We sell airless spray kits to painting contractors, who spray a wall and then roll it again by hand. We want a paint roller frame of adjustable width whose handle clamps to the spray extension, so that one painter sprays and rolls in the same stroke. Off the tube it must serve as a hand roller.

1. Volume: 20,000 a year.
2. Covers: bought separately, any length from 305 to 457 mm, 65 mm over the pile, on a standard core of 38.1 mm bore and 41.5 mm outside diameter. Covers are changed and the width set by hand. The painter must see that both sides are set alike.
3. Nothing stands more than 20 mm beyond either end of the cover.
4. Extension tube: 16 mm diameter, two opposite flats 13 mm apart, and V-shaped ring grooves 1.5 mm deep at 3 mm pitch over 60 mm. The frame goes on and off without tools and with gun and tip in place. It must not turn or slide, and its position must be adjustable in steps of 5 mm or less.
5. Opening or closing the clamp takes 50 N of hand force at most.
6. The handle is at most 45 mm across where it is held.
7. Push on the wall: 60 N in use, 100 N at most, shared along the cover, with the handle at 30 degrees or more to the wall. No lasting bend at 100 N, and 500,000 strokes at 60 N.
8. A 100 N push along the cover must not shift the width or release the cover.
9. Mass without cover: 0.9 kg at most.
10. It works in water-based paint and is rinsed daily. Paint must stay out of the cover's core.
11. Factory cost without cover: 12 euros at most.
12. The maker is a painting-tool factory. It assembles by hand at a bench with simple jigs, and the longest piece it can mould is 250 mm.

## Design

**What the wall does to the frame**

The cover pushes back with up to 100 N, 50 N at each end if both ends are held. A push into a corner adds 100 N along the cover. These two loads size the metal.

First I ask whether both ends need holding. A frame with one side arm is cheaper. But a 12 mm aluminium spindle 457 mm long, evenly loaded, droops FL³/8EI = 100 × 457³ / (8 × 70,000 × 1018) = 17 mm at its free end. Steel cuts that to a third, but the spindle alone then weighs 0.41 kg. I hold both ends.

Next is the metal. The track, yoke and side arms come to about 160 cm³. That is 0.43 kg in aluminium and 1.26 kg in steel of the same sizes, so the 0.9 kg limit settles it.

**One frame for every cover length**

Each side has to move (457 − 305)/2 = 76 mm, plus enough to draw its axle pin out of the cover. Telescoping round tubes are the obvious choice. With the handle at 30 degrees to the wall, though, the side arms lean 21 degrees, and 50 × sin 21° on a 98 mm leg twists each tube with 1.8 N m. On a 12 mm tube that needs about 290 N of friction. A knob at 1 N m on an M6 thread clamps with 1/(0.2 × 0.006) = 830 N, which gives about 250 N over two faces at a friction of 0.15. The tube would slip round.

So I use flat bar, 18 × 6 mm, in an extruded channel with 18.6 mm between its walls. The bar lies flat against the web and cannot turn, and friction only has to hold it lengthwise: 250 N against the 100 N asked. The slots let each knob's stud move 98 mm, 82 in and 16 out. Marks 25.4 mm apart beside the slots show whether both sides agree.

At the longest setting the side arm overhangs the track by 85 mm to the centre of its leg. The corner push gives 100 × 98 = 9.8 N m, and the wall adds 50 × 69 = 3.4 N m at the track's end. On 108 mm³ that is 123 MPa, against about 190 for 5052-H32. A 4 mm bar would see 276 MPa. The arm also springs out about 5 mm under the corner push, so I make the pin's journal 12 mm long to keep it in the cap.

The pins are cold-headed steel, riveted into the arms. With the arm sprung out, an M5 nut outside would pass the 20 mm allowed beyond the cover, whereas a rivet head takes only 1.5 mm. The pin's shoulder is sunk into a dished polypropylene cap. The cap presses into the core with 0.2 mm of interference and is closed at its inner end, so paint stays out. At 50 N on a 6.4 × 12 mm journal the pressure is 0.65 MPa, so the plain plastic bore is the bearing and I buy none.

**From the track to the hand**

Two round bars run from the track's back to the handle, rising at 51 degrees to the track's top. With the handle at 30 degrees to the wall, the front edge of the handle joint lies 257 mm along the wall from the cover's axis. That gives 25.7 N m, or 12.9 N m per bar. A 12 mm bar with two flats 8 mm apart has 109 mm³ there, so it sees 118 MPa at 100 N and 71 MPa at each 60 N stroke. A 10 mm bar in the same proportions would see 122 MPa at every stroke, above the 95 MPa or so that 6061-T6 stands for long. I take 12 mm, bent cold. A cast yoke would need its own die, which the cost aim does not favour.

Moulding the handle round the welded yoke would save the joint, but the yoke is 305 mm wide and the maker's moulds stop at 250 mm. So the bars bolt on. Two M6 bolts pass between them, through a 3 mm steel plate above and into a tapped plate under the handle's bed. At 4 N m each bolt pulls 3300 N. Over the tapped plate's 39 mm length the joint starts to lift at 6600 × 0.039/6 = 43 N m, and the load at its middle is 28 N m. That is with fresh bolts: the nylon bed creeps, and whether 4300 N of the 6600 remains has to be tested. The upper plate and the bed sit between shoulders on the bars, so the yoke cannot pull out even if a bolt slackens.

**Getting hold of the tube**

Gun and tip stay on, so the handle must go on sideways. A springy C-shaped clip would do that, but if 50 N takes it off by hand, 50 N takes it off in use. Two clamp screws would hold, but they are slow and their threads fill with paint. I choose a hinged door drawn shut by a latch that passes dead centre.

The channel opens to the side, parallel to the cover. The push on the wall then bears on the fixed jaws above and below the tube, and the door carries mainly side loads. The channel's flats stop the handle turning. Four pointed ribs drop into the ring grooves, so the position steps by 3 mm.

The door's three hooks catch behind a lip on the sleeve. The latch turns on two pins and carries the door's two pins on a 6 mm crank. The free edge is about 25 mm from the pivot, so the hand starts with a ratio of about four. Two saddles in the door wedge the tube onto its seat with 0.9 mm of net squeeze, which I estimate at 250 N once the nylon is moist. Latch and door are the springs, so there is no steel spring to buy or fit. Shut, the pull lies 13 degrees past centre and holds the latch down. A small finger at each end clicks into the sleeve and keeps it shut with no tube in place.

Sleeve, door and latch are injection moulded in 30% glass-filled nylon. At 20,000 a year three moulds cost less per frame than machining a channel, ribs and hinges in aluminium. The sleeve is 196 mm long, inside the 250 mm limit. Its channel opens along the pull of the mould. Pivot pins, bolts and washers are standard bought parts.

**Order at the bench**

Weld both yoke bars to the track in a jig, before any plastic is near. With sleeve, door and latch already soaked, pin the door to the latch, lay the pair wide open in the sleeve and drive the two outer pins. Push the tapped plate into its slot, lay the yoke on the bed, add the upper plate and tighten with thread-locking compound. Rivet the pins into the side arms, press the caps into the cover, slide the arms in on either side of it, and fit washers and knobs.

**Against the brief**

- Covers: met. The arms close to 293 mm. At 457 mm each pin leaves its cap with only 1 mm to spare, so a cover more than 2 mm over length will not drop straight out.
- Beyond the cover: met at rest, 14 mm with the end play to one side. A 100 N push along the cover can spring one arm out by 5 mm more, which makes about 19 mm. With a 10 mm collar on the axle pin it would be 22 mm and miss the 20, so the collar is 7 mm long. The 5 mm is an estimate, so this has to be measured with the cover also pressed on the wall.
- Tube: met for sideways fitting without tools, flats and 3 mm steps. The ribs' hold against sliding is not worked out yet; that and the grip after long use are to be tested; there is no adjuster, and creep will take some of the squeeze.
- Hand force: not shown yet, even on moist parts. New, dry parts would miss it, at an estimated 65 to 70 N. Moist nylon squeezes the tube with about 250 N where dry nylon gives 370, and 70 × 250/370 = 47 N, so I expect 43 to 48 N. I keep the squeeze, because the side hold depends on it. Instead, door and latch are soaked in hot water at the factory until they are about 2% heavier, and the frame is packed in a sealed bag, which adds a step and its cost. The sleeve is soaked with them, since a dry one would draw their water out in the bag. With 48 N so near the limit, the force on moistened parts has to be measured, also after months in the bag and after weeks in dry air, which stiffens them again. Fully dried they would miss once more, so the latch needs a longer lever, or less squeeze once end locks take the side hold.
- Handle: met, 37 mm at the collars. As a hand roller it leaves 196 − 62 = 134 mm to hold behind the pad; whether the clicks stay shut in the hand is to be tested.
- 100 N push: met by calculation in the bars, 118 MPa against about 275, to be tested on the whole frame. The welds, where heat takes about half the strength of 6061-T6, must still be calculated, for this push and for the strokes. With the handle flat to the wall, outside the brief, the track's web beside the welds would take a set. If all 100 N comes on the right end, 245 mm to the side of the tube, the side moment is 12 N m at 30 degrees and 21 N m at 60; I estimate that the tube starts to lift between 12.5 and 19, so the locks proposed below must carry this too.
- 500,000 strokes: to be tested. The thinnest place is a corner of the sleeve's front hook slot, at an estimated 46 MPa against 50 to 55 for a million cycles.
- 100 N along the cover: met by calculation for the width and the cover, to be tested. I estimate release at about 150 N while pressing on the wall. The clamp is the weak spot: the middle of the tube's seat is about 0.45 m from the cover's axis, so this push brings 45 N m sideways, and the tube will rock in its seat from about 30 to 40 N. That misses the need that the frame must not turn on the tube: the sleeve needs a firm lock round the tube at each end, such as a slotted ring turned by hand across the opening, which adds a mould. Stops on the door would not do, since a tube pressing straight out on them turns the latch open. The locks' room and play, the rocking they leave, and what 45 N m does to hooks and latch, have to be worked out and tested.
- Mass: met. 0.88 kg with a 0.16 kg cover leaves 0.72 kg.
- Paint and rinsing: aluminium, plated or stainless steel and closed caps serve it; the seal and the plating are to be tested.
- Cost: not costed. Parts, moulds, labour and soaking have to be priced against the 12 euros before release. Bent bar, a latch that is its own spring, plain plastic bearings and standard hardware serve it.
- Maker: met on moulded length. Assembly needs a hot-water bath, a welding jig, a riveting tool, a pin punch and a torque driver. Ask the factory whether it can weld aluminium; otherwise the yoke and track must come in welded.

The model below has no locks at the sleeve's ends yet. They hold up its release, since the moulds of door, latch and sleeve wait for them.

design.py (build123d, millimetres) builds the pieces and their assembly, and ends with product, the parts list, where each made piece names the folder of its shop programs. Its other words: bodies: what moves as one, the first standing still; joins: how the copies of a body hold; joints: a tree, each at 0 in the pose drawn; after: joints that move first; holds_by: the pair that keeps a setting, or hand, or load; stops: copies that meet at the end of a range; followers: pushed along until they touch; order: each copy with the way it comes from, and how far; show: about six seconds of the product at work; stands: false if it is held, hung or bolted down; set: formed after fitting; comes_out: pulls right out; prop: only held or worked on; pushed: stays until it is moved on; limbs: a latch, tab or flap that bends as part of its piece; carries: the load of its use; yearly: how many are made in a year; spec: the ratings, loads, sizes and flows of such a product.

FILE: design.py
"""Adjustable 18 inch paint roller frame whose handle clamps round a spray extension."""
from math import radians, sqrt, tan

from build123d import *


LEAN, RAKE = 17, 51  # the legs from upright; the yoke from the track's top
DRAFT, GAP = 0.6, 0.3

# Cover and end caps
COVER_L, COVER_D, PILE_ROUND = 457, 65, 11.5
CORE_BORE, CORE_D = 38.1, 41.5  # standard 1 1/2 inch roller core
CAP_D, CAP_FLANGE, CAP_RIM, CAP_DISH = 41, 2, 3, 2
CAP_WALL, SKIRT_L, SKIRT_SEAT, CAP_RIBS, CAP_RIB_T = 2, 14, 1.5, 6, 1.2
CAP_GRIP, CAP_PLAY = 0.2, 0.4  # the skirt's ring over the core's bore; the hub's bore over the journal
NAIL_W, NAIL_H = 14, 1  # two notches under the flange, by which the cap is pulled
THRUST_DEPTH, END_PLAY = 3.5, 1

# Axle pins
COLLAR_D, COLLAR_L, RIVET_HEAD_D, RIVET_HEAD_H = 12, 7, 7.5, 1.5
JOURNAL_D, JOURNAL_L, RIVET_D, RIVET_HOLE = 6.4, 12, 5, 5.1

# Track
TRACK_L, TRACK_W, TRACK_H, TRACK_TOP, WEB = 305, 24, 12, 104, 3
TRACK_PLAY = 0.6  # room for the arms after welding; the channel is open below
LINE_DROP, LINE_DEPTH = 7.5, 0.3
SLOT_W, SLOT_IN, SLOT_OUT = 6.6, 34, 138
TICKS, TICK_FIRST, TICK_PITCH, TICK_Y, TICK_L, TICK_DEPTH = 3, 61, 25.4, -7, 4, 0.4
TICK_X = [side * (TICK_FIRST + i * TICK_PITCH) for side in (-1, 1) for i in range(TICKS)]

# Sliding arms
BAR_W, BAR_T, ARM_BEND, ARM_TIP, TIP_R, ARM_END, KNOB_X = 18, 6, 26, 11, 8.5, 86, 119
END_R = 3
ARM_DROP = TRACK_TOP - WEB - BAR_T / 2
CAP_X = COVER_L / 2 + CAP_FLANGE
LEG_X = CAP_X - THRUST_DEPTH + END_PLAY / 2 + COLLAR_L + BAR_T / 2

# M6 bolts (ISO 4017) and washers
THREAD, PITCH, CLEAR_D, HEX_AF, HEAD_H, BOLT_L, STUD_L = 6, 1, 6.6, 10, 4, 20, 25
WASHER_D, WASHER_T = 16, 1.6

# Knobs
HUB_D, HUB_H, KNOB_H, WING_R, WING_ROOT, WING_TIP = 15, 8, 23, 19, 15, 3.6
CROWN_H, DIMPLE_D, DIMPLE_H, KNOB_TURNS = 1, 9, 0.8, (68, 35)
STUD_SEAT, WING_CORE = 13.5, 7

# Yoke and bracket
ROD_D, ROD_X, ROD_Z, YOKE_KNEE, YOKE_SPREAD, YOKE_BEND, YOKE_L = 12, 10, 98, 103, 23, 48, 285
YOKE_NECK = (YOKE_KNEE - ROD_X) / tan(radians(YOKE_SPREAD))
NECK_FLAT, NECK_AF, RUN_OUT, ROD_IN = 45, 8, 3, 48  # the plate lies between the shoulders of a flat on each neck; the bed in a like one below
PLATE_W, PLATE_L, PLATE_T, PLATE_R, BOLT_PITCH = 32, 44, 3, 3, 27
NUT_W, NUT_L, NUT_T, NUT_EDGE = 25, 39, 4, 9  # the tapped plate under the bed, and its holes from its inner edge

# Handle: Y runs back from its front face, the channel opens toward -X, the latch lies on +Z
HANDLE_L, GRIP_R, COLLAR_R, TAIL_TAPER, MOUTH_R, TAIL_MOUTH_R = 196, 18, 18.5, 2, 14.5, 14
GRIP_FROM, LATCH_TAB, DOOR_TAB, LATCH_WRAP = 68, 18, 27, 117
GRIP_L = 3 * LATCH_TAB + 2 * DOOR_TAB
GRIP_MID, GRIP_TO = GRIP_FROM + GRIP_L / 2, GRIP_FROM + GRIP_L
TAB_Y = [GRIP_MID + side * (LATCH_TAB + DOOR_TAB) / 2 for side in (-1, 1)]
DOOR_EDGE, KNUCKLE_R, TONGUE_LOW, TONGUE_HIGH, TAIL_HIGH, OPENING = -9.3, 3.3, -6.5, 7.6, 3, 8.3
PAD_X, PAD_Z, PAD_W, PAD_L, PAD_TOP, PAD_CORNER = 16, 26, 39, 50, 29, 4
PAD_SLANT, BLEND_L, BLEND_H, RIM_W, RIM_H = 47, 12, 3, 2, 1
WALL, SHELL, RIB, BULKHEAD, SEAT_L = 3, 2.5, 2, 4, 12
TUBE_D, TUBE_AF, TUBE_PLAY = 16, 13, 0.2  # the spray kit's own clamp extension with its two flats
LOCK_RIBS, LOCK_PITCH, LOCK_T, LOCK_CREST = 4, 3, 2.4, 0.4  # pointed ribs that find the tube's V grooves, which are as deep as its flats
BAY, SCOOP_L, SCOOP_H, LATCH_SEAT = 16, 32, 9, 4.5  # coring; the thumb's way under the latch; the latch's stop
NOTCH_Z, NOTCH_W, NOTCH_H, NOTCH_LAND, HOOK_ROOM = -8.1, 19, 5.2, 10.5, 1
JAW_X, LIP_X, LIP_Z, LIP_BEVEL = -9, -5.5, -12.9, 2.7  # the lower jaw's edge, and the upright back of its lip
HOOK_W, TOE_T, HOOK_BITE, HOOK_PLAY, HOOK_LIFT = 15, 3, 3.4, 0.15, 1.3  # the toes stand behind the lip, and rise as the latch passes centre
BELLY_R, BELLY_T, SADDLE_W, SADDLE_H, SADDLE_LOW = 24, 3.9, 16, 13, -7.7
SADDLE_ANGLE, TUBE_SQUEEZE = 40, 1.25  # the saddles wedge the tube onto its seat and upper flat; play takes 0.35, and 0.9 springs latch and door to 250 N wet, 370 N dry
KEEL_T, KEEL_PITCH = 1.6, 8  # two ribs along the door brace its tongues against a thumb
KEEL = [(-20, 0), (-15, 0), (-9.4, GRIP_FROM), (-14, TAB_Y[0]), (-14, TAB_Y[1]), (-12, GRIP_TO), (-14, HANDLE_L), (-20, HANDLE_L)]
SHELF = [(0, 6), (0, 9.9), (-6, 9.9), (-9.6, 8), (-9.6, 6)]  # the door's knuckles land on it when the latch is open, and under overload
LATCH_T, LATCH_BOW, LATCH_LAND = 4.5, 1.3, 8  # the latch is the clamp's spring: it rests on a land at each end, and bows between them
CLICK_W, CLICK_T, CLICK_ROOT, CLICK_TOP, PIP, PIP_H = 2.6, 1, 6, 11, (12.6, -3), 1  # a finger hangs in each end of the latch, and its pip clicks into the collar
PIN_D, PIN_L, PIN_GRIP, PIN_PLAY, PIN_REACH, BOSS_D = 3, 16, 0.04, 0.2, 6, 11  # grooved pins ISO 8745: tight in the outer piece, free in the inner
LATCH_PIN, DOOR_PIN = (-6.5, 9.8), (-3, 14.7)  # shut on the tube, the door pulls 13 degrees past centre and holds the latch on its seat
VAULT, VAULT_R = (-1.5, 6.5), 9.8  # the front mouth is higher under the pad, which leaves room for the pin driver
SEAT_R, FLAT = (TUBE_D + TUBE_PLAY) / 2, (TUBE_AF + TUBE_PLAY) / 2
BAY_Y = [GRIP_MID + side * (SCOOP_L / 2 + RIB + (i + 0.5) * BAY) for side in (-1, 1) for i in (0, 1)]
NOTCH_Y = [GRIP_MID + i * (GRIP_L - NOTCH_W - RIB) / 4 for i in range(-2, 3)]
HOOK_Y, SADDLE_Y = NOTCH_Y[::2], NOTCH_Y[1::2]
PAD_FLOOR, BOLT_MID = PAD_Z - NECK_AF / 2, NECK_FLAT / 2
PAD_UNDER, BOLT_Y = PAD_FLOOR - WALL, [BOLT_MID - BOLT_PITCH / 2, BOLT_MID + BOLT_PITCH / 2]
DOOR_TOP = sqrt(GRIP_R ** 2 - DOOR_EDGE ** 2)
SLOPE = tan(radians(DRAFT))
UP, DOWN = (Align.CENTER, Align.CENTER, Align.MIN), (Align.CENTER, Align.CENTER, Align.MAX)


def across(y):
    """The handle's cross-section at y, seen from the front: X to the right, Z up."""
    return Plane.XZ.offset(-y)


def make_cover_core():
    with BuildPart() as core:
        Cylinder(CORE_D / 2, COVER_L)
        Hole(CORE_BORE / 2)
        with Locations(Plane.XY, Plane.YX), Locations((0, 0, COVER_L / 2)):  # the bore's ends as the caps' rings stretch them
            Cone(CORE_BORE / 2, (CORE_BORE + CAP_GRIP) / 2, 4 * SKIRT_SEAT, align=DOWN, mode=Mode.SUBTRACT)
    return core.part


def make_cover_pile():
    with BuildPart() as pile:
        Cylinder(COVER_D / 2, COVER_L)
        fillet(pile.edges().filter_by(GeomType.CIRCLE), PILE_ROUND)
        Hole(CORE_D / 2)
    return pile.part


def make_end_cap():
    """Dished face at z = 0. A ring on the skirt grips and seals the core; the closed hub runs on the axle pin."""
    skirt, ring, end = CORE_BORE / 2, (CORE_BORE + CAP_GRIP) / 2, CAP_FLANGE + SKIRT_L
    recess, bore, floor = COLLAR_D / 2 + GAP, (JOURNAL_D + CAP_PLAY) / 2, THRUST_DEPTH + JOURNAL_L + 1
    with BuildPart() as cap:
        with BuildSketch(Plane.XZ) as section:
            Polygon((CAP_D / 2 - CAP_RIM, 0), (CAP_D / 2, 0), (CAP_D / 2, CAP_FLANGE), (ring, CAP_FLANGE),
                    (ring - 0.02, CAP_FLANGE + SKIRT_SEAT), (skirt, CAP_FLANGE + 3 * SKIRT_SEAT), (skirt - 0.2, end - 2), (skirt - 0.8, end),
                    (skirt - CAP_WALL + 0.1, end), (skirt - CAP_WALL - 0.1, CAP_WALL),
                    (recess + CAP_WALL, CAP_DISH + CAP_WALL), (recess + 0.5, THRUST_DEPTH + CAP_WALL),
                    (bore + CAP_WALL + 0.1, THRUST_DEPTH + CAP_WALL), (bore + CAP_WALL - 0.1, floor + CAP_WALL),
                    (0, floor + CAP_WALL), (0, floor), (bore - 0.05, floor), (bore + 0.05, THRUST_DEPTH),
                    (recess, THRUST_DEPTH), (recess, CAP_DISH), align=None)
            fillet([v for v in section.vertices() if v.Y == 0 or bore + 1 < v.X < skirt and v.Y in (CAP_WALL, THRUST_DEPTH + CAP_WALL)], 0.6)
        revolve(axis=Axis.Z)
        with BuildSketch(Plane.XY.offset(floor - CAP_WALL)):
            with PolarLocations((bore + skirt) / 2, CAP_RIBS):
                Rectangle(skirt - bore - CAP_WALL - 0.2, CAP_RIB_T)
        ribs = extrude(amount=CAP_WALL - floor + 1, taper=-DRAFT, mode=Mode.PRIVATE)
        with BuildSketch(Plane.XZ):
            Polygon((0, THRUST_DEPTH + 1), (recess + 0.5, THRUST_DEPTH + 1), (recess + 1, CAP_DISH + 1), (skirt - 1, 1), (skirt - 1, end), (0, end), align=None)
        add(ribs & revolve(axis=Axis.Z, mode=Mode.PRIVATE))
        with BuildSketch(Plane.XY.offset(CAP_FLANGE)):
            Rectangle(NAIL_W, CAP_D + 2)
            Circle(ring + 0.05, mode=Mode.SUBTRACT)
        extrude(amount=-NAIL_H, mode=Mode.SUBTRACT)
    return cap.part


def make_axle_pin(tail=None):
    """Its shoulder bears on the arm at z = 0. With a tail's length it is the blank, before riveting."""
    with BuildPart() as pin:
        Cylinder(COLLAR_D / 2, COLLAR_L, align=UP)
        fillet(pin.edges().filter_by(GeomType.CIRCLE), 0.4)
        Cylinder(JOURNAL_D / 2, COLLAR_L + JOURNAL_L, align=UP)
        chamfer(pin.edges().sort_by(Axis.Z)[-1], 0.8)
        Cylinder(RIVET_D / 2, tail or BAR_T, align=DOWN)
        if not tail:
            with Locations((0, 0, -BAR_T)):
                Cylinder(RIVET_HEAD_D / 2, RIVET_HEAD_H, align=DOWN)
            fillet(pin.edges().sort_by(Axis.Z)[0], 0.8)
    return pin.part


def track_section():
    """A channel, its top at 0, with a fine line along each side."""
    out, inside = TRACK_W / 2, (BAR_W + TRACK_PLAY) / 2
    half = [(out, 0), (out, 0.6 - LINE_DROP), (out - LINE_DEPTH, -LINE_DROP), (out, -0.6 - LINE_DROP),
            (out, -TRACK_H), (inside, -TRACK_H), (inside, -WEB)]
    with BuildSketch() as section:
        Polygon(*[(-y, z) for y, z in half], *half[::-1], align=None)
        rows = section.vertices().group_by(Axis.Y)
        fillet(rows[0] + rows[-1], 0.8)
    return section.sketch


def make_track():
    section = track_section()
    with BuildPart() as track:
        extrude(Plane.YZ * section, amount=TRACK_L / 2, both=True)
        with BuildSketch():
            with GridLocations(SLOT_IN + SLOT_OUT, 0, 2, 1):
                SlotOverall(SLOT_OUT - SLOT_IN, SLOT_W)
        extrude(amount=-WEB, mode=Mode.SUBTRACT)
        with BuildSketch():
            with Locations([(x, TICK_Y) for x in TICK_X]):
                SlotCenterToCenter(TICK_L, 2 * TICK_DEPTH + 0.04, rotation=90)
        extrude(amount=-TICK_DEPTH, taper=45, mode=Mode.SUBTRACT)
    return track.part


def make_sliding_arm():
    """Drawn as the right arm, with the cover's axis along X."""
    with BuildPart() as arm:
        with BuildLine(Plane.XZ) as path:
            FilletPolyline((ARM_END, ARM_DROP), (LEG_X, ARM_DROP), (LEG_X, -ARM_TIP), radius=ARM_BEND)
        with BuildSketch(Plane.YZ.offset(ARM_END)):
            with Locations((0, ARM_DROP)):
                Rectangle(BAR_W, BAR_T)
        sweep(path=path.line)
        fillet(arm.edges().group_by(Axis.Z)[0].filter_by(Axis.X), TIP_R)
        fillet(arm.edges().group_by(Axis.X)[0].filter_by(Axis.Z), END_R)
        with Locations(Plane.YZ.offset(LEG_X)):
            Cylinder(RIVET_HOLE / 2, BAR_T, mode=Mode.SUBTRACT)
        with Locations((KNOB_X, 0, ARM_DROP)):
            Cylinder(THREAD / 2, BAR_T, mode=Mode.SUBTRACT)
    return arm.part


def make_yoke_arm():
    """Its foot lies along the track's back; its neck runs along Y into the bracket."""
    with BuildPart() as arm:
        with BuildLine() as path:
            FilletPolyline((TRACK_L / 2, 0), (YOKE_KNEE, 0), (ROD_X, YOKE_NECK), (ROD_X, YOKE_L), radius=YOKE_BEND)
        with BuildSketch(Plane.YZ.offset(TRACK_L / 2)):
            Circle(ROD_D / 2)
        sweep(path=path.line)
        chamfer([end.edge() for end in arm.faces().filter_by(GeomType.PLANE)], 0.5)
        with BuildSketch(Plane.YZ.offset(ROD_X)):
            with Locations((YOKE_L - ROD_IN + NECK_FLAT / 2, 0)), GridLocations(0, NECK_AF + ROD_D, 1, 2):
                RectangleRounded(NECK_FLAT + 2 * RUN_OUT, ROD_D, RUN_OUT)
        extrude(amount=ROD_D, both=True, mode=Mode.SUBTRACT)
    return arm.part


def make_bracket_plate():
    with BuildPart() as plate:
        with BuildSketch():
            RectangleRounded(PLATE_W, PLATE_L, PLATE_R)
            with GridLocations(0, BOLT_PITCH, 1, 2):
                Circle(CLEAR_D / 2, mode=Mode.SUBTRACT)
        extrude(amount=PLATE_T)
    return plate.part


def make_nut_plate():
    with BuildPart() as plate:
        with BuildSketch():
            with Locations((NUT_W / 2 - NUT_EDGE, 0)):
                RectangleRounded(NUT_W, NUT_L, NUT_T / 2)
            with GridLocations(0, BOLT_PITCH, 1, 2):
                Circle(THREAD / 2, mode=Mode.SUBTRACT)
        extrude(amount=NUT_T)
    return plate.part


def make_bolt(length=BOLT_L):
    with BuildPart() as bolt:
        Cylinder(HEX_AF * 0.6, HEAD_H, align=UP)
        chamfer(bolt.edges().filter_by(GeomType.CIRCLE), HEX_AF * 0.1 + 0.05)
        with BuildSketch():
            RegularPolygon(HEX_AF / 2, 6, major_radius=False)
        extrude(amount=HEAD_H, mode=Mode.INTERSECT)
        Cylinder(THREAD / 2, length, align=DOWN)
        chamfer(bolt.edges().sort_by(Axis.Z)[0], 0.6)
    return bolt.part


def make_washer():
    with BuildPart() as washer:
        Cylinder(WASHER_D / 2, WASHER_T, align=UP)
        Hole(THREAD / 2 + 0.2)
    return washer.part


def make_pivot_pin():
    """The smooth half leads, along +Z. The ridges of the grooved half are drawn as pressed into their hole"""
    with BuildPart() as pin:
        Cylinder(PIN_D / 2, PIN_L, align=UP)
        Cylinder((PIN_D + PIN_GRIP) / 2, PIN_L / 2, align=UP)
        chamfer(pin.edges().sort_by(Axis.Z)[-1], 0.3)
    return pin.part


def make_knob():
    """Three tapered wings on a dimpled hub, moulded round the head of its stud."""
    stud, top = make_bolt(STUD_L), KNOB_H + CROWN_H
    with BuildPart() as knob:
        with BuildSketch(Plane.XY.offset(HUB_H)) as star:
            with PolarLocations(0, 3):
                Polygon((0, -WING_ROOT / 2), (WING_R, -WING_TIP / 2), (WING_R, WING_TIP / 2), (0, WING_ROOT / 2), align=None)
            fillet([v for v in star.vertices() if Vector(v).length > WING_R], 1.4)
        extrude(amount=KNOB_H - HUB_H, taper=1)
        fillet(knob.edges().group_by(Axis.Z)[-1], 0.8)
        with BuildSketch(Plane.XZ) as hub:
            with BuildLine():
                Polyline((0, top - DIMPLE_H), (0, 0), (HUB_D / 2 - 0.1, 0), (HUB_D / 2, HUB_H), (HUB_D / 2 - 0.3, top), (DIMPLE_D / 2, top))
                TangentArc((0, top - DIMPLE_H), (DIMPLE_D / 2, top), tangent=(1, 0))
            make_face()
            fillet(hub.vertices().group_by(Axis.Y)[-1].sort_by(Axis.X)[-1], 2.2)
        revolve(axis=Axis.Z)
        with BuildSketch(Plane.XY.offset(HUB_H)):  # the wings are cored from below
            with PolarLocations(0, 3):
                with Locations(Pos(HUB_D / 2 + WING_CORE / 2, 0) * Rot(0, 0, -90)):
                    Trapezoid(WING_ROOT * 0.4, WING_CORE, 73)
        extrude(amount=KNOB_H - HUB_H - WALL, taper=1, mode=Mode.SUBTRACT)
        with Locations((0, 0, STUD_SEAT)):
            add(stud, mode=Mode.SUBTRACT)
    return knob.part


def barrel(radius, bore=0):
    """The handle's round body along Y; behind the latch it tapers."""
    start = GRIP_TO + 2
    with BuildPart() as body:
        with BuildSketch() as outline:
            with BuildLine():
                Polyline((radius - TAIL_TAPER, HANDLE_L), (max(bore - TAIL_TAPER + 0.5, 0), HANDLE_L), (bore, start),
                         (bore, 0), (radius, 0), (radius, start))
                TangentArc((radius, start), (radius - TAIL_TAPER, HANDLE_L), tangent=(0, 1))
            make_face()
            fillet(outline.vertices().group_by(Axis.Y)[-1].sort_by(Axis.X)[-1], 1)
        revolve(axis=Axis.Y)
    return body.part


def mouth(rear, more=0):
    """One end of the sleeve, hollow round the end of the tube's seat and the boss of that end's pivot pin."""
    face, collar, inward = (HANDLE_L, GRIP_TO, -1) if rear else (0, GRIP_FROM, 1)
    floor, boss = collar - inward * BULKHEAD, collar - inward * SEAT_L
    with BuildPart() as room:
        with BuildSketch(across(face)):
            Circle((TAIL_MOUTH_R if rear else MOUTH_R) + more)
        extrude(amount=face - floor, taper=DRAFT)
        if not rear:
            with BuildSketch(across(face)):
                with Locations(VAULT):
                    Circle(VAULT_R + more)
            extrude(amount=face - boss, taper=DRAFT)
        for centre, radius in (((0, 0), SEAT_R + SHELL), (LATCH_PIN, BOSS_D / 2)):
            with BuildSketch(across(boss)):
                with Locations(centre):
                    Circle(radius - more)
            extrude(amount=boss - collar, taper=-2 * DRAFT, mode=Mode.SUBTRACT)
        lead = 0.5 if rear else PIN_D / 2  # a funnel leads the pin in
        with Locations(across(boss)), Locations(LATCH_PIN), Locations(Rot(90 + 90 * inward, 0, 0)):
            Cylinder(PIN_D / 2 + more, SEAT_L + GAP, align=UP)
            Cone(PIN_D / 2 + lead + more, PIN_D / 2 + more, lead, align=UP)
    return room.part

def pad():
    """The bracket on the sleeve: a bed for the yoke arms, walled behind and to the right."""
    left, right, rim = PAD_X - PAD_W / 2, PAD_X + PAD_W / 2, PAD_X + ROD_X + ROD_D / 2 + 0.2
    with BuildPart() as block:
        with BuildSketch(across(0)) as section:
            Polygon((0, 0), Vector(COLLAR_R - 0.1, 0).rotate(Axis.Z, -PAD_SLANT), (right + 1, PAD_UNDER), (right + 1, PAD_TOP), (left + WALL + 0.5, PAD_TOP),
                    (left + WALL, PAD_FLOOR + RIM_H), (left + 0.6, PAD_FLOOR + RIM_H), (left - 0.5, COLLAR_R - 1), align=None)
            fillet(section.vertices().group_by(Axis.Y)[-1].sort_by(Axis.X)[0], ROD_D / 2 - 1)
        prism = extrude(amount=-PAD_L - BLEND_L)
        with BuildSketch(Plane.XY.offset(PAD_TOP)) as plan:
            Polygon((left - 1, -1), (right, -1), (right, PAD_L - PAD_W * SLOPE), (left - 1, PAD_L), align=None)
            fillet([v for v in plan.vertices() if v.Y > 0], PAD_CORNER)
        extrude(amount=-PAD_TOP - COLLAR_R, taper=-DRAFT, mode=Mode.INTERSECT)
        for y, swell in ((PAD_L - 1, BLEND_H), (PAD_L + BLEND_L / 3, BLEND_H * 0.45), (PAD_L + BLEND_L - 1, 0)):
            with BuildSketch(across(y)):
                with Locations((swell * 0.6, swell * 0.4)):
                    Circle(COLLAR_R - 0.3 + swell * 0.3)
        add(loft(mode=Mode.PRIVATE) & prism)
        with BuildSketch(Plane.XY.offset(PAD_FLOOR)):
            with Locations((rim, ROD_IN)):
                Rectangle(rim - left - RIM_W - 0.6, PAD_L, align=Align.MAX)
        extrude(amount=ROD_D, taper=-DRAFT, mode=Mode.SUBTRACT)
        with BuildSketch(Plane.XY.offset(PAD_FLOOR)):
            with Locations((PAD_X, BOLT_MID)):
                Rectangle(2 * ROD_X - ROD_D - GAP, NECK_FLAT - 2)
                with GridLocations(0, BOLT_PITCH, 1, 2):
                    Rectangle(ROD_D, CLEAR_D + 2, mode=Mode.SUBTRACT)
        extrude(amount=2 * RIM_H, taper=DRAFT)
        with BuildSketch(Plane.XY.offset(PAD_FLOOR)):  # a groove cores the bed where it meets the barrel
            with Locations((PAD_X - ROD_X - ROD_D / 3, BOLT_MID + 1)):
                Rectangle(RIB, NECK_FLAT)
        extrude(amount=-RIB, taper=DRAFT, mode=Mode.SUBTRACT)
        with BuildSketch(across(NECK_FLAT)):  # the yoke arms' round ends drop in behind the bed
            with Locations((PAD_X - ROD_X, PAD_Z), (PAD_X + ROD_X, PAD_Z)):
                Circle(ROD_D / 2 + 0.1)
        extrude(amount=NECK_FLAT - ROD_IN, mode=Mode.SUBTRACT)
    return block.part

def nut_pockets():
    # A slot takes the nut plate from the side; four pockets core the pad below it, and the ribs between them carry the plate
    length = NUT_L + GAP
    width = (length - 2 * SHELL) / 3
    with BuildPart() as pockets:
        with BuildSketch(Plane.YZ.offset(PAD_X - NUT_EDGE)):
            with Locations((BOLT_MID, PAD_UNDER - 1)), GridLocations(width + SHELL, 0, 3, 1):
                Rectangle(width, 2 * GRIP_R, align=(Align.CENTER, Align.MAX))
            with Locations((PAD_L - WALL - SHELL / 2, PAD_UNDER - 2)):
                Rectangle(SHELL, 2 * GRIP_R, align=(Align.CENTER, Align.MAX))
        extrude(amount=PAD_W, taper=-DRAFT)
        with BuildSketch(across(0)):
            Circle(COLLAR_R - 1)
            with Locations((PAD_X - NUT_EDGE + RIB, 0)):
                Rectangle(GRIP_R, 2 * COLLAR_R, align=(Align.MAX, Align.MAX))
        extrude(amount=-PAD_L, mode=Mode.SUBTRACT)
        with BuildSketch(Plane.YZ.offset(PAD_X - NUT_EDGE - 0.1)):
            with Locations((BOLT_MID, PAD_UNDER - (NUT_EDGE + 0.1) * SLOPE)):
                Rectangle(length, NUT_T + 0.2, align=(Align.CENTER, Align.MAX))
        extrude(amount=PAD_W, taper=-DRAFT)
    return pockets.part


def bays():
    # Coring behind the tube's seat, and under the floor between the notches, where the saddles drop in as the latch opens
    with BuildPart() as rooms:
        with BuildSketch(Plane.YZ):
            with Locations([(y, -FLAT / 2) for y in BAY_Y]):
                Rectangle(BAY - RIB, FLAT - 0.2)
        extrude(amount=GRIP_R, taper=DRAFT)
        with BuildSketch(Plane.YZ.offset(JAW_X - 1)):
            with Locations([(y, NOTCH_Z - NOTCH_H / 2) for y in SADDLE_Y]):
                RectangleRounded(NOTCH_W, NOTCH_H, 1.5)
        extrude(amount=2 * GRIP_R, taper=DRAFT)
        with BuildSketch(Plane.YZ.offset(JAW_X - 1)):
            with Locations([(y, NOTCH_Z) for y in SADDLE_Y]):
                Rectangle(NOTCH_W, NOTCH_H)
        extrude(amount=-JAW_X - 1, taper=DRAFT)
        with BuildSketch(across(0)):
            Circle(GRIP_R - WALL)
            Rectangle(2 * GRIP_R, 2 * GRIP_R, align=(Align.MAX, Align.CENTER))
        extrude(amount=-HANDLE_L, mode=Mode.INTERSECT)
    return rooms.part


def notches(more=0):
    # Three slots run through under the floor; each ends in the lip's upright back, and lets wash water out
    with BuildPart() as slots:
        with BuildSketch(Plane.YZ.offset(LIP_X - more / 2)):
            with Locations([(y, NOTCH_Z - NOTCH_H / 2) for y in HOOK_Y]):
                RectangleRounded(NOTCH_W + more, NOTCH_H + more, 1)
        extrude(amount=2 * GRIP_R, taper=-DRAFT)
    return slots.part


def hook_rooms():
    # The jaw is cut away under each lip, so that the hook can drop and swing out
    with BuildPart() as rooms:
        with BuildSketch(Plane.YZ.offset(HOOK_ROOM)):
            with Locations([(y, LIP_Z) for y in HOOK_Y]):
                Rectangle(NOTCH_W - RIB, GRIP_R)
        extrude(amount=-GRIP_R, taper=-DRAFT)
        with BuildSketch(across(0)):
            Polygon((JAW_X - 1, LIP_Z + LIP_BEVEL + 1), (JAW_X - 1, -GRIP_R - 1), (HOOK_ROOM + 1, -GRIP_R - 1),
                    (HOOK_ROOM + 1, LIP_Z - 0.1), (JAW_X + LIP_BEVEL, LIP_Z), align=None)
        extrude(amount=-HANDLE_L, mode=Mode.INTERSECT)
    return rooms.part


def make_sleeve():
    body, bracket, pockets = barrel(COLLAR_R), pad(), nut_pockets()
    hollows = [bays(), notches(), hook_rooms(), mouth(False), mouth(True)]
    with BuildPart() as lock:  # the ribs that keep the handle from sliding along the tube
        with BuildSketch():
            with Locations((SEAT_R + 0.1, GRIP_TO + SEAT_L / 2)), GridLocations(0, LOCK_PITCH, 1, LOCK_RIBS):
                height = SEAT_R - FLAT
                Polygon((0, -LOCK_T / 2), (0, LOCK_T / 2), (-height, LOCK_CREST / 2), (-height, -LOCK_CREST / 2), align=None)
        revolve(axis=Axis.Y)
        split(bisect_by=Plane.YZ.offset(1))
    with BuildPart() as sleeve:
        add([body, bracket])
        add(pockets, mode=Mode.SUBTRACT)
        with Locations([(PAD_X, y, PAD_UNDER - 0.5) for y in BOLT_Y]):
            Cylinder(CLEAR_D / 2, ROD_D, align=UP, mode=Mode.SUBTRACT)
        # Between the collars the sleeve is cut back for the door and the latch
        with BuildSketch(Plane.YZ):
            with Locations((GRIP_MID, 0)):
                Rectangle(GRIP_L, 3 * GRIP_R)
        extrude(amount=COLLAR_R + 1, both=True, taper=-DRAFT, mode=Mode.SUBTRACT)
        with BuildSketch(across(GRIP_FROM - 1)):
            Circle(GRIP_R)
            Polygon((JAW_X, 0), (JAW_X, LIP_Z + LIP_BEVEL + 0.2), (JAW_X + WALL, -GRIP_R - 1), (GRIP_R + 1, -GRIP_R - 1),
                    (GRIP_R + 1, LATCH_SEAT - 4 * SLOPE), (0, LATCH_SEAT + 15 * SLOPE), align=None, mode=Mode.INTERSECT)
            Circle(SEAT_R + SHELL)
            with Locations((DOOR_PIN[0] / 2, -FLAT)):
                Rectangle(GRIP_R, 2 * GRIP_R, align=(Align.MAX, Align.MIN), mode=Mode.SUBTRACT)
        extrude(amount=-GRIP_L - 2)
        with BuildSketch(*[across(y) for y in TAB_Y]):
            Polygon(*SHELF, align=None)
        extrude(amount=DOOR_TAB / 2 - 1, both=True)
        with BuildSketch(Plane.XY.offset(LIP_Z)) as plan:  # a blunt edge at the slots' far end
            with Locations([Pos(NOTCH_LAND, y) * Rot(0, 0, 90) for y in HOOK_Y]):
                Trapezoid(NOTCH_W - RIB, GRIP_R / 2, 90 - 2 * DRAFT, align=(Align.CENTER, Align.MAX))
            fillet(plan.vertices(), 1.5)
        extrude(amount=-GRIP_R, mode=Mode.SUBTRACT)
        with BuildSketch(Plane.YZ.offset(SEAT_R + SHELL + GAP)):
            with Locations((GRIP_MID, LATCH_SEAT)):
                RectangleRounded(SCOOP_L, 2 * SCOOP_H, SCOOP_H - 2)
                RectangleRounded(GRIP_L - 2 * LATCH_LAND, 2 * LATCH_BOW, 1)
        extrude(amount=GRIP_R, taper=-2 * DRAFT, mode=Mode.SUBTRACT)
        with BuildSketch(Plane.YZ.offset(SEAT_R + SHELL + 0.1)):  # room for each of the latch's fingers, and a groove for its pip
            for end, inward in ((GRIP_FROM, 1), (GRIP_TO, -1)):
                with Locations((end + inward * (WALL / 2 - 0.2), PIP[1] + LATCH_SEAT)):
                    Rectangle(WALL + 0.2, 2 * LATCH_SEAT + CLICK_W + 1)
                with Locations((end + inward * GAP, PIP[1])):
                    RegularPolygon(CLICK_W / 2, 4)
        extrude(amount=GRIP_R, taper=-DRAFT, mode=Mode.SUBTRACT)
        # The channel with its two flats; its edges flare to let the door swing
        with BuildSketch(across(0)):
            Circle(SEAT_R)
            Rectangle(2 * GRIP_R + 4, 2 * GRIP_R, align=(Align.MAX, Align.CENTER))
            with Locations(Rot(0, 0, -90)):
                Trapezoid(2 * FLAT + 40 * SLOPE, 40, 90 - DRAFT, mode=Mode.INTERSECT)
            Polygon((JAW_X + 0.5, 0), (JAW_X - 2.5, OPENING), (-GRIP_R - 1, OPENING + 0.1), (-GRIP_R - 1, -GRIP_R / 2), (JAW_X - 4.5, -FLAT - 7), (JAW_X + 0.2, -FLAT + 0.1), align=None)
        extrude(amount=-HANDLE_L, mode=Mode.SUBTRACT)
        add(hollows, mode=Mode.SUBTRACT)
        add(lock.part)
    return sleeve.part


def make_door():
    shell, front, rear = barrel(GRIP_R, GRIP_R - SHELL), GRIP_FROM + 2 * GAP, GRIP_TO - 2 * GAP
    with BuildPart() as saddles:  # two rails between gussets hold the tube on its seat
        with BuildSketch(Plane.YZ.offset(-GRIP_R)):
            with Locations([(y, SADDLE_LOW) for y in SADDLE_Y]):
                Rectangle(SADDLE_W, SADDLE_H, align=(Align.CENTER, Align.MIN))
                with Locations((0, WALL + 1.5)):
                    Rectangle(SADDLE_W - 2 * RIB, SADDLE_H, align=(Align.CENTER, Align.MIN), mode=Mode.SUBTRACT)
        extrude(amount=GRIP_R - WALL, taper=DRAFT)
        with BuildSketch(across(0)):
            Circle(GRIP_R - 1)
            with PolarLocations(TUBE_D / 2 - TUBE_SQUEEZE, 1, 180 + SADDLE_ANGLE):
                Rectangle(2 * GRIP_R, 2 * GRIP_R, align=(Align.MAX, Align.CENTER), mode=Mode.SUBTRACT)
        extrude(amount=-HANDLE_L, mode=Mode.INTERSECT)
    toe, top, arm, root = LIP_X + HOOK_PLAY, LIP_Z + HOOK_BITE, LIP_Z - HOOK_LIFT, DOOR_EDGE + 0.05
    with BuildPart() as hooks:  # three hooks pass under the sleeve's lip, and their upright toes stand behind it
        with BuildSketch(Plane.YZ.offset(DOOR_EDGE - WALL)):
            with Locations([(y, LIP_Z) for y in HOOK_Y]):
                Rectangle(HOOK_W, GRIP_R)
        extrude(amount=GRIP_R, taper=DRAFT)
        with BuildSketch(across(0)) as section:
            Polygon((root - WALL, top + 0.2), (root - WALL, -GRIP_R), (toe + TOE_T, -GRIP_R), (toe + TOE_T, LIP_Z), (toe + TOE_T / 2, top),
                    (toe + 0.05, top), (toe, arm), (root + LIP_BEVEL, arm), (root, arm + LIP_BEVEL), (root, top + 0.1), align=None)
            fillet(section.vertices().filter_by(lambda v: v.X > root and v.Y > -GRIP_R), GAP)
            Circle(GRIP_R - 0.1, mode=Mode.INTERSECT)
        extrude(amount=-HANDLE_L, mode=Mode.INTERSECT)
    inside = barrel(GRIP_R - 1)
    with BuildPart() as keels:
        with BuildSketch(Plane.YZ.offset(-GRIP_R)):
            with Locations((HANDLE_L / 2, 0)), GridLocations(0, KEEL_PITCH, 1, 2):
                Rectangle(HANDLE_L + 2, KEEL_T)
        extrude(amount=GRIP_R, taper=DRAFT)
        with BuildSketch():
            Polygon(*KEEL, align=None)
        extrude(amount=KEEL_PITCH, both=True, mode=Mode.INTERSECT)
        add(inside, mode=Mode.INTERSECT)
    with BuildPart() as door:
        add([shell, keels.part])
        with BuildSketch(Plane.YZ.offset(DOOR_EDGE)):
            Polygon((-1, TONGUE_LOW), (front, TONGUE_LOW), (front, -GRIP_R), (rear, -GRIP_R), (rear, TONGUE_LOW), (HANDLE_L + 1, TONGUE_LOW),
                    (HANDLE_L + 1, TAIL_HIGH), (rear, TAIL_HIGH), (rear, GRIP_R), (front, GRIP_R), (front, TONGUE_HIGH), (-1, TONGUE_HIGH), align=None)
        extrude(amount=-GRIP_R, taper=DRAFT, mode=Mode.INTERSECT)
        add([saddles.part, hooks.part])
        with BuildSketch(across(GRIP_MID)):  # the wall is thicker where the latch bends it
            Circle(GRIP_R - 1)
            with Locations((BELLY_R - GRIP_R + BELLY_T, 0.5)):
                Circle(BELLY_R, mode=Mode.SUBTRACT)
            with Locations((DOOR_EDGE - SHELL, 0.5)):
                Rectangle(GRIP_R, GRIP_R + 2, align=(Align.MAX, Align.CENTER), mode=Mode.INTERSECT)
        extrude(amount=GRIP_L / 2 - RIB, both=True)
        for y in TAB_Y:
            with BuildSketch(across(y)):
                with Locations(DOOR_PIN):
                    Circle(KNUCKLE_R)
                Polygon((DOOR_EDGE - RIB, DOOR_PIN[1] - KNUCKLE_R - 0.1), DOOR_PIN, (DOOR_EDGE - 0.05, DOOR_TOP), align=None)
                make_hull()
            extrude(amount=DOOR_TAB / 2 - GAP, both=True)
        with Locations(across(GRIP_MID)), Locations(DOOR_PIN):
            Cylinder((PIN_D + PIN_PLAY) / 2, GRIP_L, mode=Mode.SUBTRACT)
    return door.part


def make_latch():
    middle, half = GRIP_R - SHELL / 2, GRIP_L / 2 - GAP
    end, tab = GRIP_MID - half, LATCH_TAB - GAP
    with BuildPart() as latch:  # the front half, mirrored
        with BuildSketch(across(end)):
            with BuildLine():
                offset(CenterArc((0, 0), middle, 0, LATCH_WRAP), SHELL / 2)
            make_face()
            split(bisect_by=Plane.XZ.offset(-LATCH_SEAT), keep=Keep.BOTTOM)
        extrude(amount=-half)
        with BuildSketch(across(end + SHELL)):
            Circle(GRIP_R - 1)
            Circle(GRIP_R - LATCH_T, mode=Mode.SUBTRACT)
            with Locations((DOOR_PIN[0], LATCH_SEAT)):
                Rectangle(2 * GRIP_R, GRIP_R, align=Align.MIN, mode=Mode.INTERSECT)
        extrude(amount=SHELL - half)
        with BuildSketch(Plane.XY.offset(LATCH_SEAT)):  # a low lip for the thumb, which also takes the gate
            with Locations((GRIP_R - 0.5, GRIP_MID)):
                RectangleRounded(LATCH_T - 1, SCOOP_L / 2, 1.5, align=(Align.MAX, Align.CENTER))
        extrude(amount=RIB, taper=DRAFT)
        with BuildSketch(across(end)):  # the knuckle under the outer tab
            with Locations(LATCH_PIN, DOOR_PIN):
                Circle(KNUCKLE_R - GAP)
            with PolarLocations(middle, 1, LATCH_WRAP):
                Circle(SHELL / 2 - 0.1)
            make_hull()
        extrude(amount=-tab)
        for z, more in ((PIP[1] - CLICK_W / 2, 0), (CLICK_TOP, 0.4)):
            with BuildSketch(Plane.XY.offset(z)):
                with Locations((PIP[0], end)):
                    Rectangle(CLICK_W + more, CLICK_T + more, align=(Align.CENTER, Align.MIN))
        loft()
        with Locations(across(end)), Locations(PIP):
            Cone(CLICK_W / 2 - 0.1, CLICK_W / 2 - 0.1 - PIP_H, PIP_H, align=UP)
        with BuildSketch(Plane.XY.offset(GRIP_R - SHELL)):
            with Locations((DOOR_PIN[0] + KNUCKLE_R + GAP, TAB_Y[0])):
                RectangleRounded(GRIP_R, DOOR_TAB, 0.9, align=(Align.MAX, Align.CENTER))
        extrude(amount=GRIP_R / 2, both=True, taper=-DRAFT, mode=Mode.SUBTRACT)
        # All holes run through, so that a punch drives each pin on and out; the door's pin goes home through a wider lead
        with Locations(across(end)):
            with Locations(LATCH_PIN):
                Cylinder((PIN_D + PIN_PLAY) / 2, LATCH_TAB, align=DOWN, mode=Mode.SUBTRACT)
            with Locations(DOOR_PIN):
                Cylinder(PIN_D / 2, LATCH_TAB, align=DOWN, mode=Mode.SUBTRACT)
                Cone(PIN_D / 2, PIN_D / 2 + PIN_PLAY, tab - PIN_L + PIN_REACH, align=DOWN, mode=Mode.SUBTRACT)
        mirror(about=across(GRIP_MID))
    return latch.part


FRAME = Pos(0, 0, COVER_D / 2) * Rot(-LEAN, 0, 0)
TRACK = FRAME * Pos(0, 0, TRACK_TOP)
YOKE = FRAME * Pos(0, (TRACK_W + ROD_D) / 2, ROD_Z) * Rot(RAKE, 0, 0)
HANDLE = YOKE * Pos(-PAD_X, YOKE_L - ROD_IN, -PAD_Z)
SIDES = [FRAME * Rot(0, 0, 180), FRAME]
KNOBS = [TRACK * Pos(x, 0, WASHER_T) * Rot(0, 0, turn) for x, turn in zip((-KNOB_X, KNOB_X), KNOB_TURNS)]
BOLTS = [HANDLE * Pos(PAD_X, y, 0) for y in BOLT_Y]
PINS = [HANDLE * Pos(x, GRIP_MID + side * (gap + PIN_L - PIN_REACH), z) * Rot(90 * side, 0, 0)
        for (x, z), gap in ((LATCH_PIN, GRIP_L / 2), (DOOR_PIN, GRIP_L / 2 - LATCH_TAB)) for side in (-1, 1)]

if __name__ == "__main__":
    bolt, stud, washer, knob, pivot_pin = make_bolt(), make_bolt(STUD_L), make_washer(), make_knob(), make_pivot_pin()
    yoke_arm, sliding_arm, axle_pin, end_cap = make_yoke_arm(), make_sliding_arm(), make_axle_pin(), make_end_cap()
    assembly = Compound(children=[
        TRACK * make_track(),  # Track-1
        *[YOKE * Rot(0, turn, 0) * yoke_arm for turn in (180, 0)],  # Yoke arm
        HANDLE * make_sleeve(),  # Sleeve-1
        HANDLE * make_door(),  # Door-1
        HANDLE * make_latch(),  # Latch-1
        *[place * pivot_pin for place in PINS],  # Pivot pin
        HANDLE * Pos(PAD_X, BOLT_MID, PAD_Z + NECK_AF / 2) * make_bracket_plate(),  # Bracket plate-1
        *[place * Pos(0, 0, PAD_Z + NECK_AF / 2 + PLATE_T) * bolt for place in BOLTS],  # Bolt
        HANDLE * Pos(PAD_X, BOLT_MID, PAD_UNDER) * Rot(0, -DRAFT, 0) * Pos(0, 0, -NUT_T) * make_nut_plate(),  # Nut plate-1
        *[side * sliding_arm for side in SIDES],  # Sliding arm
        *[side * Pos(LEG_X - BAR_T / 2, 0, 0) * Rot(0, -90, 0) * axle_pin for side in SIDES],  # Axle pin
        *[place * Pos(0, 0, -WASHER_T) * washer for place in KNOBS],  # Washer
        *[place * knob for place in KNOBS],  # Knob
        *[place * Pos(0, 0, STUD_SEAT) * stud for place in KNOBS],  # Knob stud
        FRAME * Rot(0, 90, 0) * make_cover_core(),  # Cover core-1
        FRAME * Rot(0, 90, 0) * make_cover_pile(),  # Cover pile-1
        *[side * Pos(CAP_X, 0, 0) * Rot(0, -90, 0) * end_cap for side in SIDES],  # End cap
    ])


def at(place, x=0, y=0, z=0):
    return list((place * Pos(x, y, z)).position)


def way(place, x, y, z):
    return list((place * Pos(x, y, z)).position - place.position)


ARM_IN, ARM_OUT = KNOB_X - SLOT_IN - THREAD / 2, SLOT_OUT - KNOB_X - THREAD / 2
LATCH_OPEN, DOOR_OPEN, COVER_OFF, NARROW = 128, 120, 80, (COVER_L - 305) / 2
COVER = "paint roller cover 457 mm, 38.1 mm core, 11 mm pile"
KNOB_UP, BACK, FRONT, PLATE_UP = way(TRACK, 0, 0, 1), way(HANDLE, 0, 1, 0), way(HANDLE, 0, -1, 0), way(HANDLE, 0, 0, 1)
LEFT, RIGHT = [-1, 0, 0], [1, 0, 0]
CLICKS = [(name, side, GRIP_MID + side * (GRIP_L / 2 - GAP - CLICK_T / 2)) for name, side in (("front click", -1), ("rear click", 1))]

product = {
    "name": "Adjustable 18 inch paint roller frame with clamp handle",
    "yearly": 20000,

    "pieces": {
        "Track": {"folder": "track", "material": "aluminium 6061-T6", "finish": "aluminium"},
        "Yoke arm": {"folder": "yoke_arm", "material": "aluminium 6061-T6", "finish": "aluminium"},
        "Sliding arm": {"folder": "sliding_arm", "material": "aluminium 5052-H32", "finish": "aluminium",
                        "threads": [{"male": False, "d": THREAD, "pitch": PITCH, "from": [KNOB_X, 0, ARM_DROP + BAR_T / 2], "to": [KNOB_X, 0, ARM_DROP - BAR_T / 2]}]},
        "Axle pin": {"folder": "axle_pin", "material": "cold-heading steel C10C", "finish": "zinc steel", "set": True},
        "Bracket plate": {"folder": "bracket_plate", "material": "structural steel S355", "finish": "zinc steel"},
        "Nut plate": {"folder": "nut_plate", "material": "structural steel S355", "finish": "zinc steel",
                      "threads": [{"male": False, "d": THREAD, "pitch": PITCH, "from": [0, y - BOLT_MID, NUT_T], "to": [0, y - BOLT_MID, 0]} for y in BOLT_Y]},
        "Sleeve": {"folder": "sleeve", "material": "PA6-GF30", "finish": "#0a62b8 plastic"},
        "Door": {"folder": "door", "material": "PA6-GF30", "finish": "#1c58b4 plastic"},
        "Latch": {"folder": "latch", "material": "PA6-GF30", "finish": "#f8bc30 plastic"},
        "Knob": {"folder": "knob", "material": "PA6-GF30", "finish": "black plastic"},
        "End cap": {"folder": "end_cap", "material": "PP", "finish": "#ecd010 plastic"},
        "Knob stud": {"bought": "ISO4017 M6x25", "finish": "zinc steel"},
        "Bolt": {"bought": "ISO4017 M6x20", "finish": "zinc steel"},
        "Washer": {"bought": "plain washer 6.4 x 16 x 1.6", "material": "mild steel S235", "finish": "zinc steel"},
        "Pivot pin": {"bought": "grooved pin ISO 8745 3 x 16", "material": "stainless steel 304", "finish": "stainless steel"},
        "Cover core": {"bought": COVER, "material": "PP", "finish": "#e8e0d0 plastic", "grams": 88, "prop": True},  # the cover is sold by itself
        "Cover pile": {"bought": COVER, "material": "fabric", "finish": "#f2b866 fabric", "grams": 70, "prop": True},
    },
    "bodies": {
        "frame": ["Track-1"],
        "latch": ["Latch-1", "Pivot pin-3", "Pivot pin-4"],
        "door": ["Door-1"],
        "left arm": ["Sliding arm-1", "Axle pin-1", "Washer-1"],  # each washer is loose on its stud and goes along with the arm
        "right arm": ["Sliding arm-2", "Axle pin-2", "Washer-2"],
        "left knob": ["Knob-1", "Knob stud-1"],
        "right knob": ["Knob-2", "Knob stud-2"],
        "cover": ["Cover core-1", "Cover pile-1"],
        "left cap": ["End cap-1"],
        "right cap": ["End cap-2"],
    },
    "joins": [
        *[[f"Yoke arm-{i}", "Track-1", "weld"] for i in (1, 2)],  # TIG, along both sides of each foot; the beads are not drawn
        *[[f"Axle pin-{i}", f"Sliding arm-{i}", "stake"] for i in (1, 2)],
        *[[f"Knob-{i}", f"Knob stud-{i}", "overmould"] for i in (1, 2)],
        *[[f"Pivot pin-{i}", piece, "press"] for i, piece in enumerate(("Sleeve-1", "Sleeve-1", "Latch-1", "Latch-1"), 1)],
    ],

    "joints": [
        {"name": "cover", "type": "turn-slide", "on": "frame", "moves": "cover", "at": at(FRAME), "axis": [0, -1, 0], "about": RIGHT,
         "range": [0, COVER_OFF], "comes_out": True, "after": {"left arm": ARM_OUT, "right arm": ARM_OUT}},
        *[{"name": f"{side} arm", "type": "slide", "on": "frame", "moves": f"{side} arm", "at": at(KNOBS[i]), "axis": out,
           "range": [-ARM_IN, ARM_OUT], "after": {f"{side} knob": 180, "cover.slide": COVER_OFF}, "holds_by": [f"Sliding arm-{i + 1}", "Track-1"]}
          for i, (side, out) in enumerate((("left", LEFT), ("right", RIGHT)))],
        *[{"name": f"{side} knob", "type": "screw", "on": f"{side} arm", "moves": f"{side} knob", "at": at(KNOBS[i]), "axis": KNOB_UP,
           "pitch": PITCH, "range": [0, 360 * (BAR_T + 2) / PITCH], "comes_out": True} for i, side in enumerate(("left", "right"))],
        *[{"name": f"{side} cap", "type": "slide", "on": "cover", "moves": f"{side} cap", "at": at(SIDES[i], CAP_X), "axis": out,
           "range": [0, SKIRT_L + 2], "comes_out": True, "after": {"cover.slide": COVER_OFF}, "holds_by": [f"End cap-{i + 1}", "Cover core-1"]}
          for i, (side, out) in enumerate((("left", LEFT), ("right", RIGHT)))],
        {"name": "latch", "type": "hinge", "on": "frame", "moves": "latch", "at": at(PINS[0]), "axis": FRONT,
         "range": [0, LATCH_OPEN], "holds_by": ["Latch-1", "Sleeve-1"]},  # its two clicks; on the tube, also the door's pull past centre
        {"name": "door", "type": "hinge", "on": "latch", "moves": "door", "at": at(PINS[2]), "axis": BACK,
         "range": [0, DOOR_OPEN], "holds_by": "hand"},  # its hooks hold it until the latch is open; lifted to its stop, it carries the latch back
    ],
    "limbs": [{"name": name, "of": "Latch-1", "at": at(HANDLE, PIP[0], y, CLICK_ROOT), "axis": way(HANDLE, -side, 0, 0), "range": [0, 4.5],
               "box": [[PIP[0] - CLICK_W / 2 - 0.2, y - PIP_H - 0.8, PIP[1] - CLICK_W], [PIP[0] + CLICK_W / 2 + 0.2, y + PIP_H + 0.8, CLICK_ROOT]]}
              for name, side, y in CLICKS],
    "followers": [{"joint": "door", "between": ["Door-1", "Sleeve-1"], "pushed": True},
                  *[{"joint": name, "between": ["Latch-1", "Sleeve-1"], "toward": -1} for name, _, _ in CLICKS]],
    "stops": [{"joint": f"{side} arm", "at": end, "between": [f"Knob stud-{i + 1}", "Track-1"]}
              for i, side in enumerate(("left", "right")) for end in (-ARM_IN, ARM_OUT)]
             + [{"joint": "latch", "at": 0, "between": ["Latch-1", "Sleeve-1"]},
                {"joint": "latch", "at": LATCH_OPEN, "between": ["Door-1", "Sleeve-1"]},
                {"joint": "door", "at": DOOR_OPEN, "between": ["Door-1", "Latch-1"]}],
    "order": [
        {"put": ["Track-1"]},
        {"put": ["Yoke arm-1", "Yoke arm-2"], "from": BACK, "travel": 30},
        {"group": "handle", "steps": [
            {"put": ["Sleeve-1"]},
            {"group": "toggle", "steps": [
                {"put": ["Latch-1"]},
                {"put": ["Door-1"], "from": LEFT, "travel": 30},
                {"put": ["Pivot pin-3"], "from": FRONT, "travel": 30},
                {"put": ["Pivot pin-4"], "from": BACK, "travel": 30}]},
            {"put": ["@toggle"], "from": LEFT, "travel": 40},  # with latch and door wide open
            {"put": ["Pivot pin-1"], "from": FRONT, "travel": 85},
            {"put": ["Pivot pin-2"], "from": BACK, "travel": 40},
            {"put": ["Nut plate-1"], "from": RIGHT, "travel": 30}]},
        {"put": ["@handle"], "from": way(HANDLE, 0, 0, -1), "travel": 30},
        {"put": ["Bracket plate-1"], "from": PLATE_UP, "travel": 20},
        {"put": ["Bolt-1", "Bolt-2"], "from": PLATE_UP, "travel": 30},  # with thread-locking compound, to 4 N m: 3300 N each
        {"group": "roller", "steps": [
            {"put": ["Cover core-1", "Cover pile-1"]},
            {"put": ["End cap-1"], "from": LEFT, "travel": 20},
            {"put": ["End cap-2"], "from": RIGHT, "travel": 20}]},
        *[{"group": f"arm {i}", "steps": [{"put": [f"Sliding arm-{i}"]}, {"put": [f"Axle pin-{i}"], "from": inward, "travel": 20}]}
          for i, inward in ((1, RIGHT), (2, LEFT))],
        {"put": ["@arm 1"], "from": LEFT, "travel": 80},
        {"put": ["@roller"], "from": RIGHT, "travel": 20},
        {"put": ["@arm 2"], "from": RIGHT, "travel": 80},
        {"put": ["Washer-1", "Washer-2"], "from": KNOB_UP, "travel": 10},
        *[step for i in (1, 2) for step in (
            {"group": f"knob {i}", "steps": [{"put": [f"Knob stud-{i}"]}, {"put": [f"Knob-{i}"], "from": KNOB_UP, "travel": 30}]},  # moulded round the stud
            {"put": [f"@knob {i}"], "from": KNOB_UP, "travel": 20})],
    ],
    "show": [
        {"move": {"cover.turn": 720, "door": 0}, "seconds": 1.4},
        {"move": {"left knob": 360, "right knob": 360, "latch": 70, "door": 54}, "seconds": 0.4},
        {"move": {"left arm": ARM_OUT, "right arm": ARM_OUT, "latch": 100, "door": 78.5}, "seconds": 0.3},
        {"move": {"latch": 122, "door": 100}, "seconds": 0.2},
        {"move": {"latch": LATCH_OPEN, "door": DOOR_OPEN}, "seconds": 0.2},
        {"move": {"cover.slide": COVER_OFF, "latch": 40}, "seconds": 0.7},
        {"move": {"left arm": -NARROW, "right arm": -NARROW}, "seconds": 0.8},
        {"move": {"left arm": ARM_OUT, "right arm": ARM_OUT, "latch": LATCH_OPEN}, "seconds": 0.8},
        {"move": {"latch": 122, "door": 100}, "seconds": 0.2},
        {"move": {"latch": 100, "door": 78.5}, "seconds": 0.2},
        {"move": {"cover.slide": 0, "latch": 70, "door": 54}, "seconds": 0.4},
        {"move": {"left arm": 0, "right arm": 0, "latch": 0, "door": 0}, "seconds": 0.4},
        {"move": {"left knob": 0, "right knob": 0}, "seconds": 0.5},
    ],
    "carries": [{"on": ["Cover core-1"], "newtons": 100, "way": [0, 0, 1]}],
    "spec": {"size": [484, None, None], "grams": 880, "loads": [{"joint": "latch", "newtons": 50}, {"joint": "left knob", "newton_metres": 3}]},
    "stands": False,
}
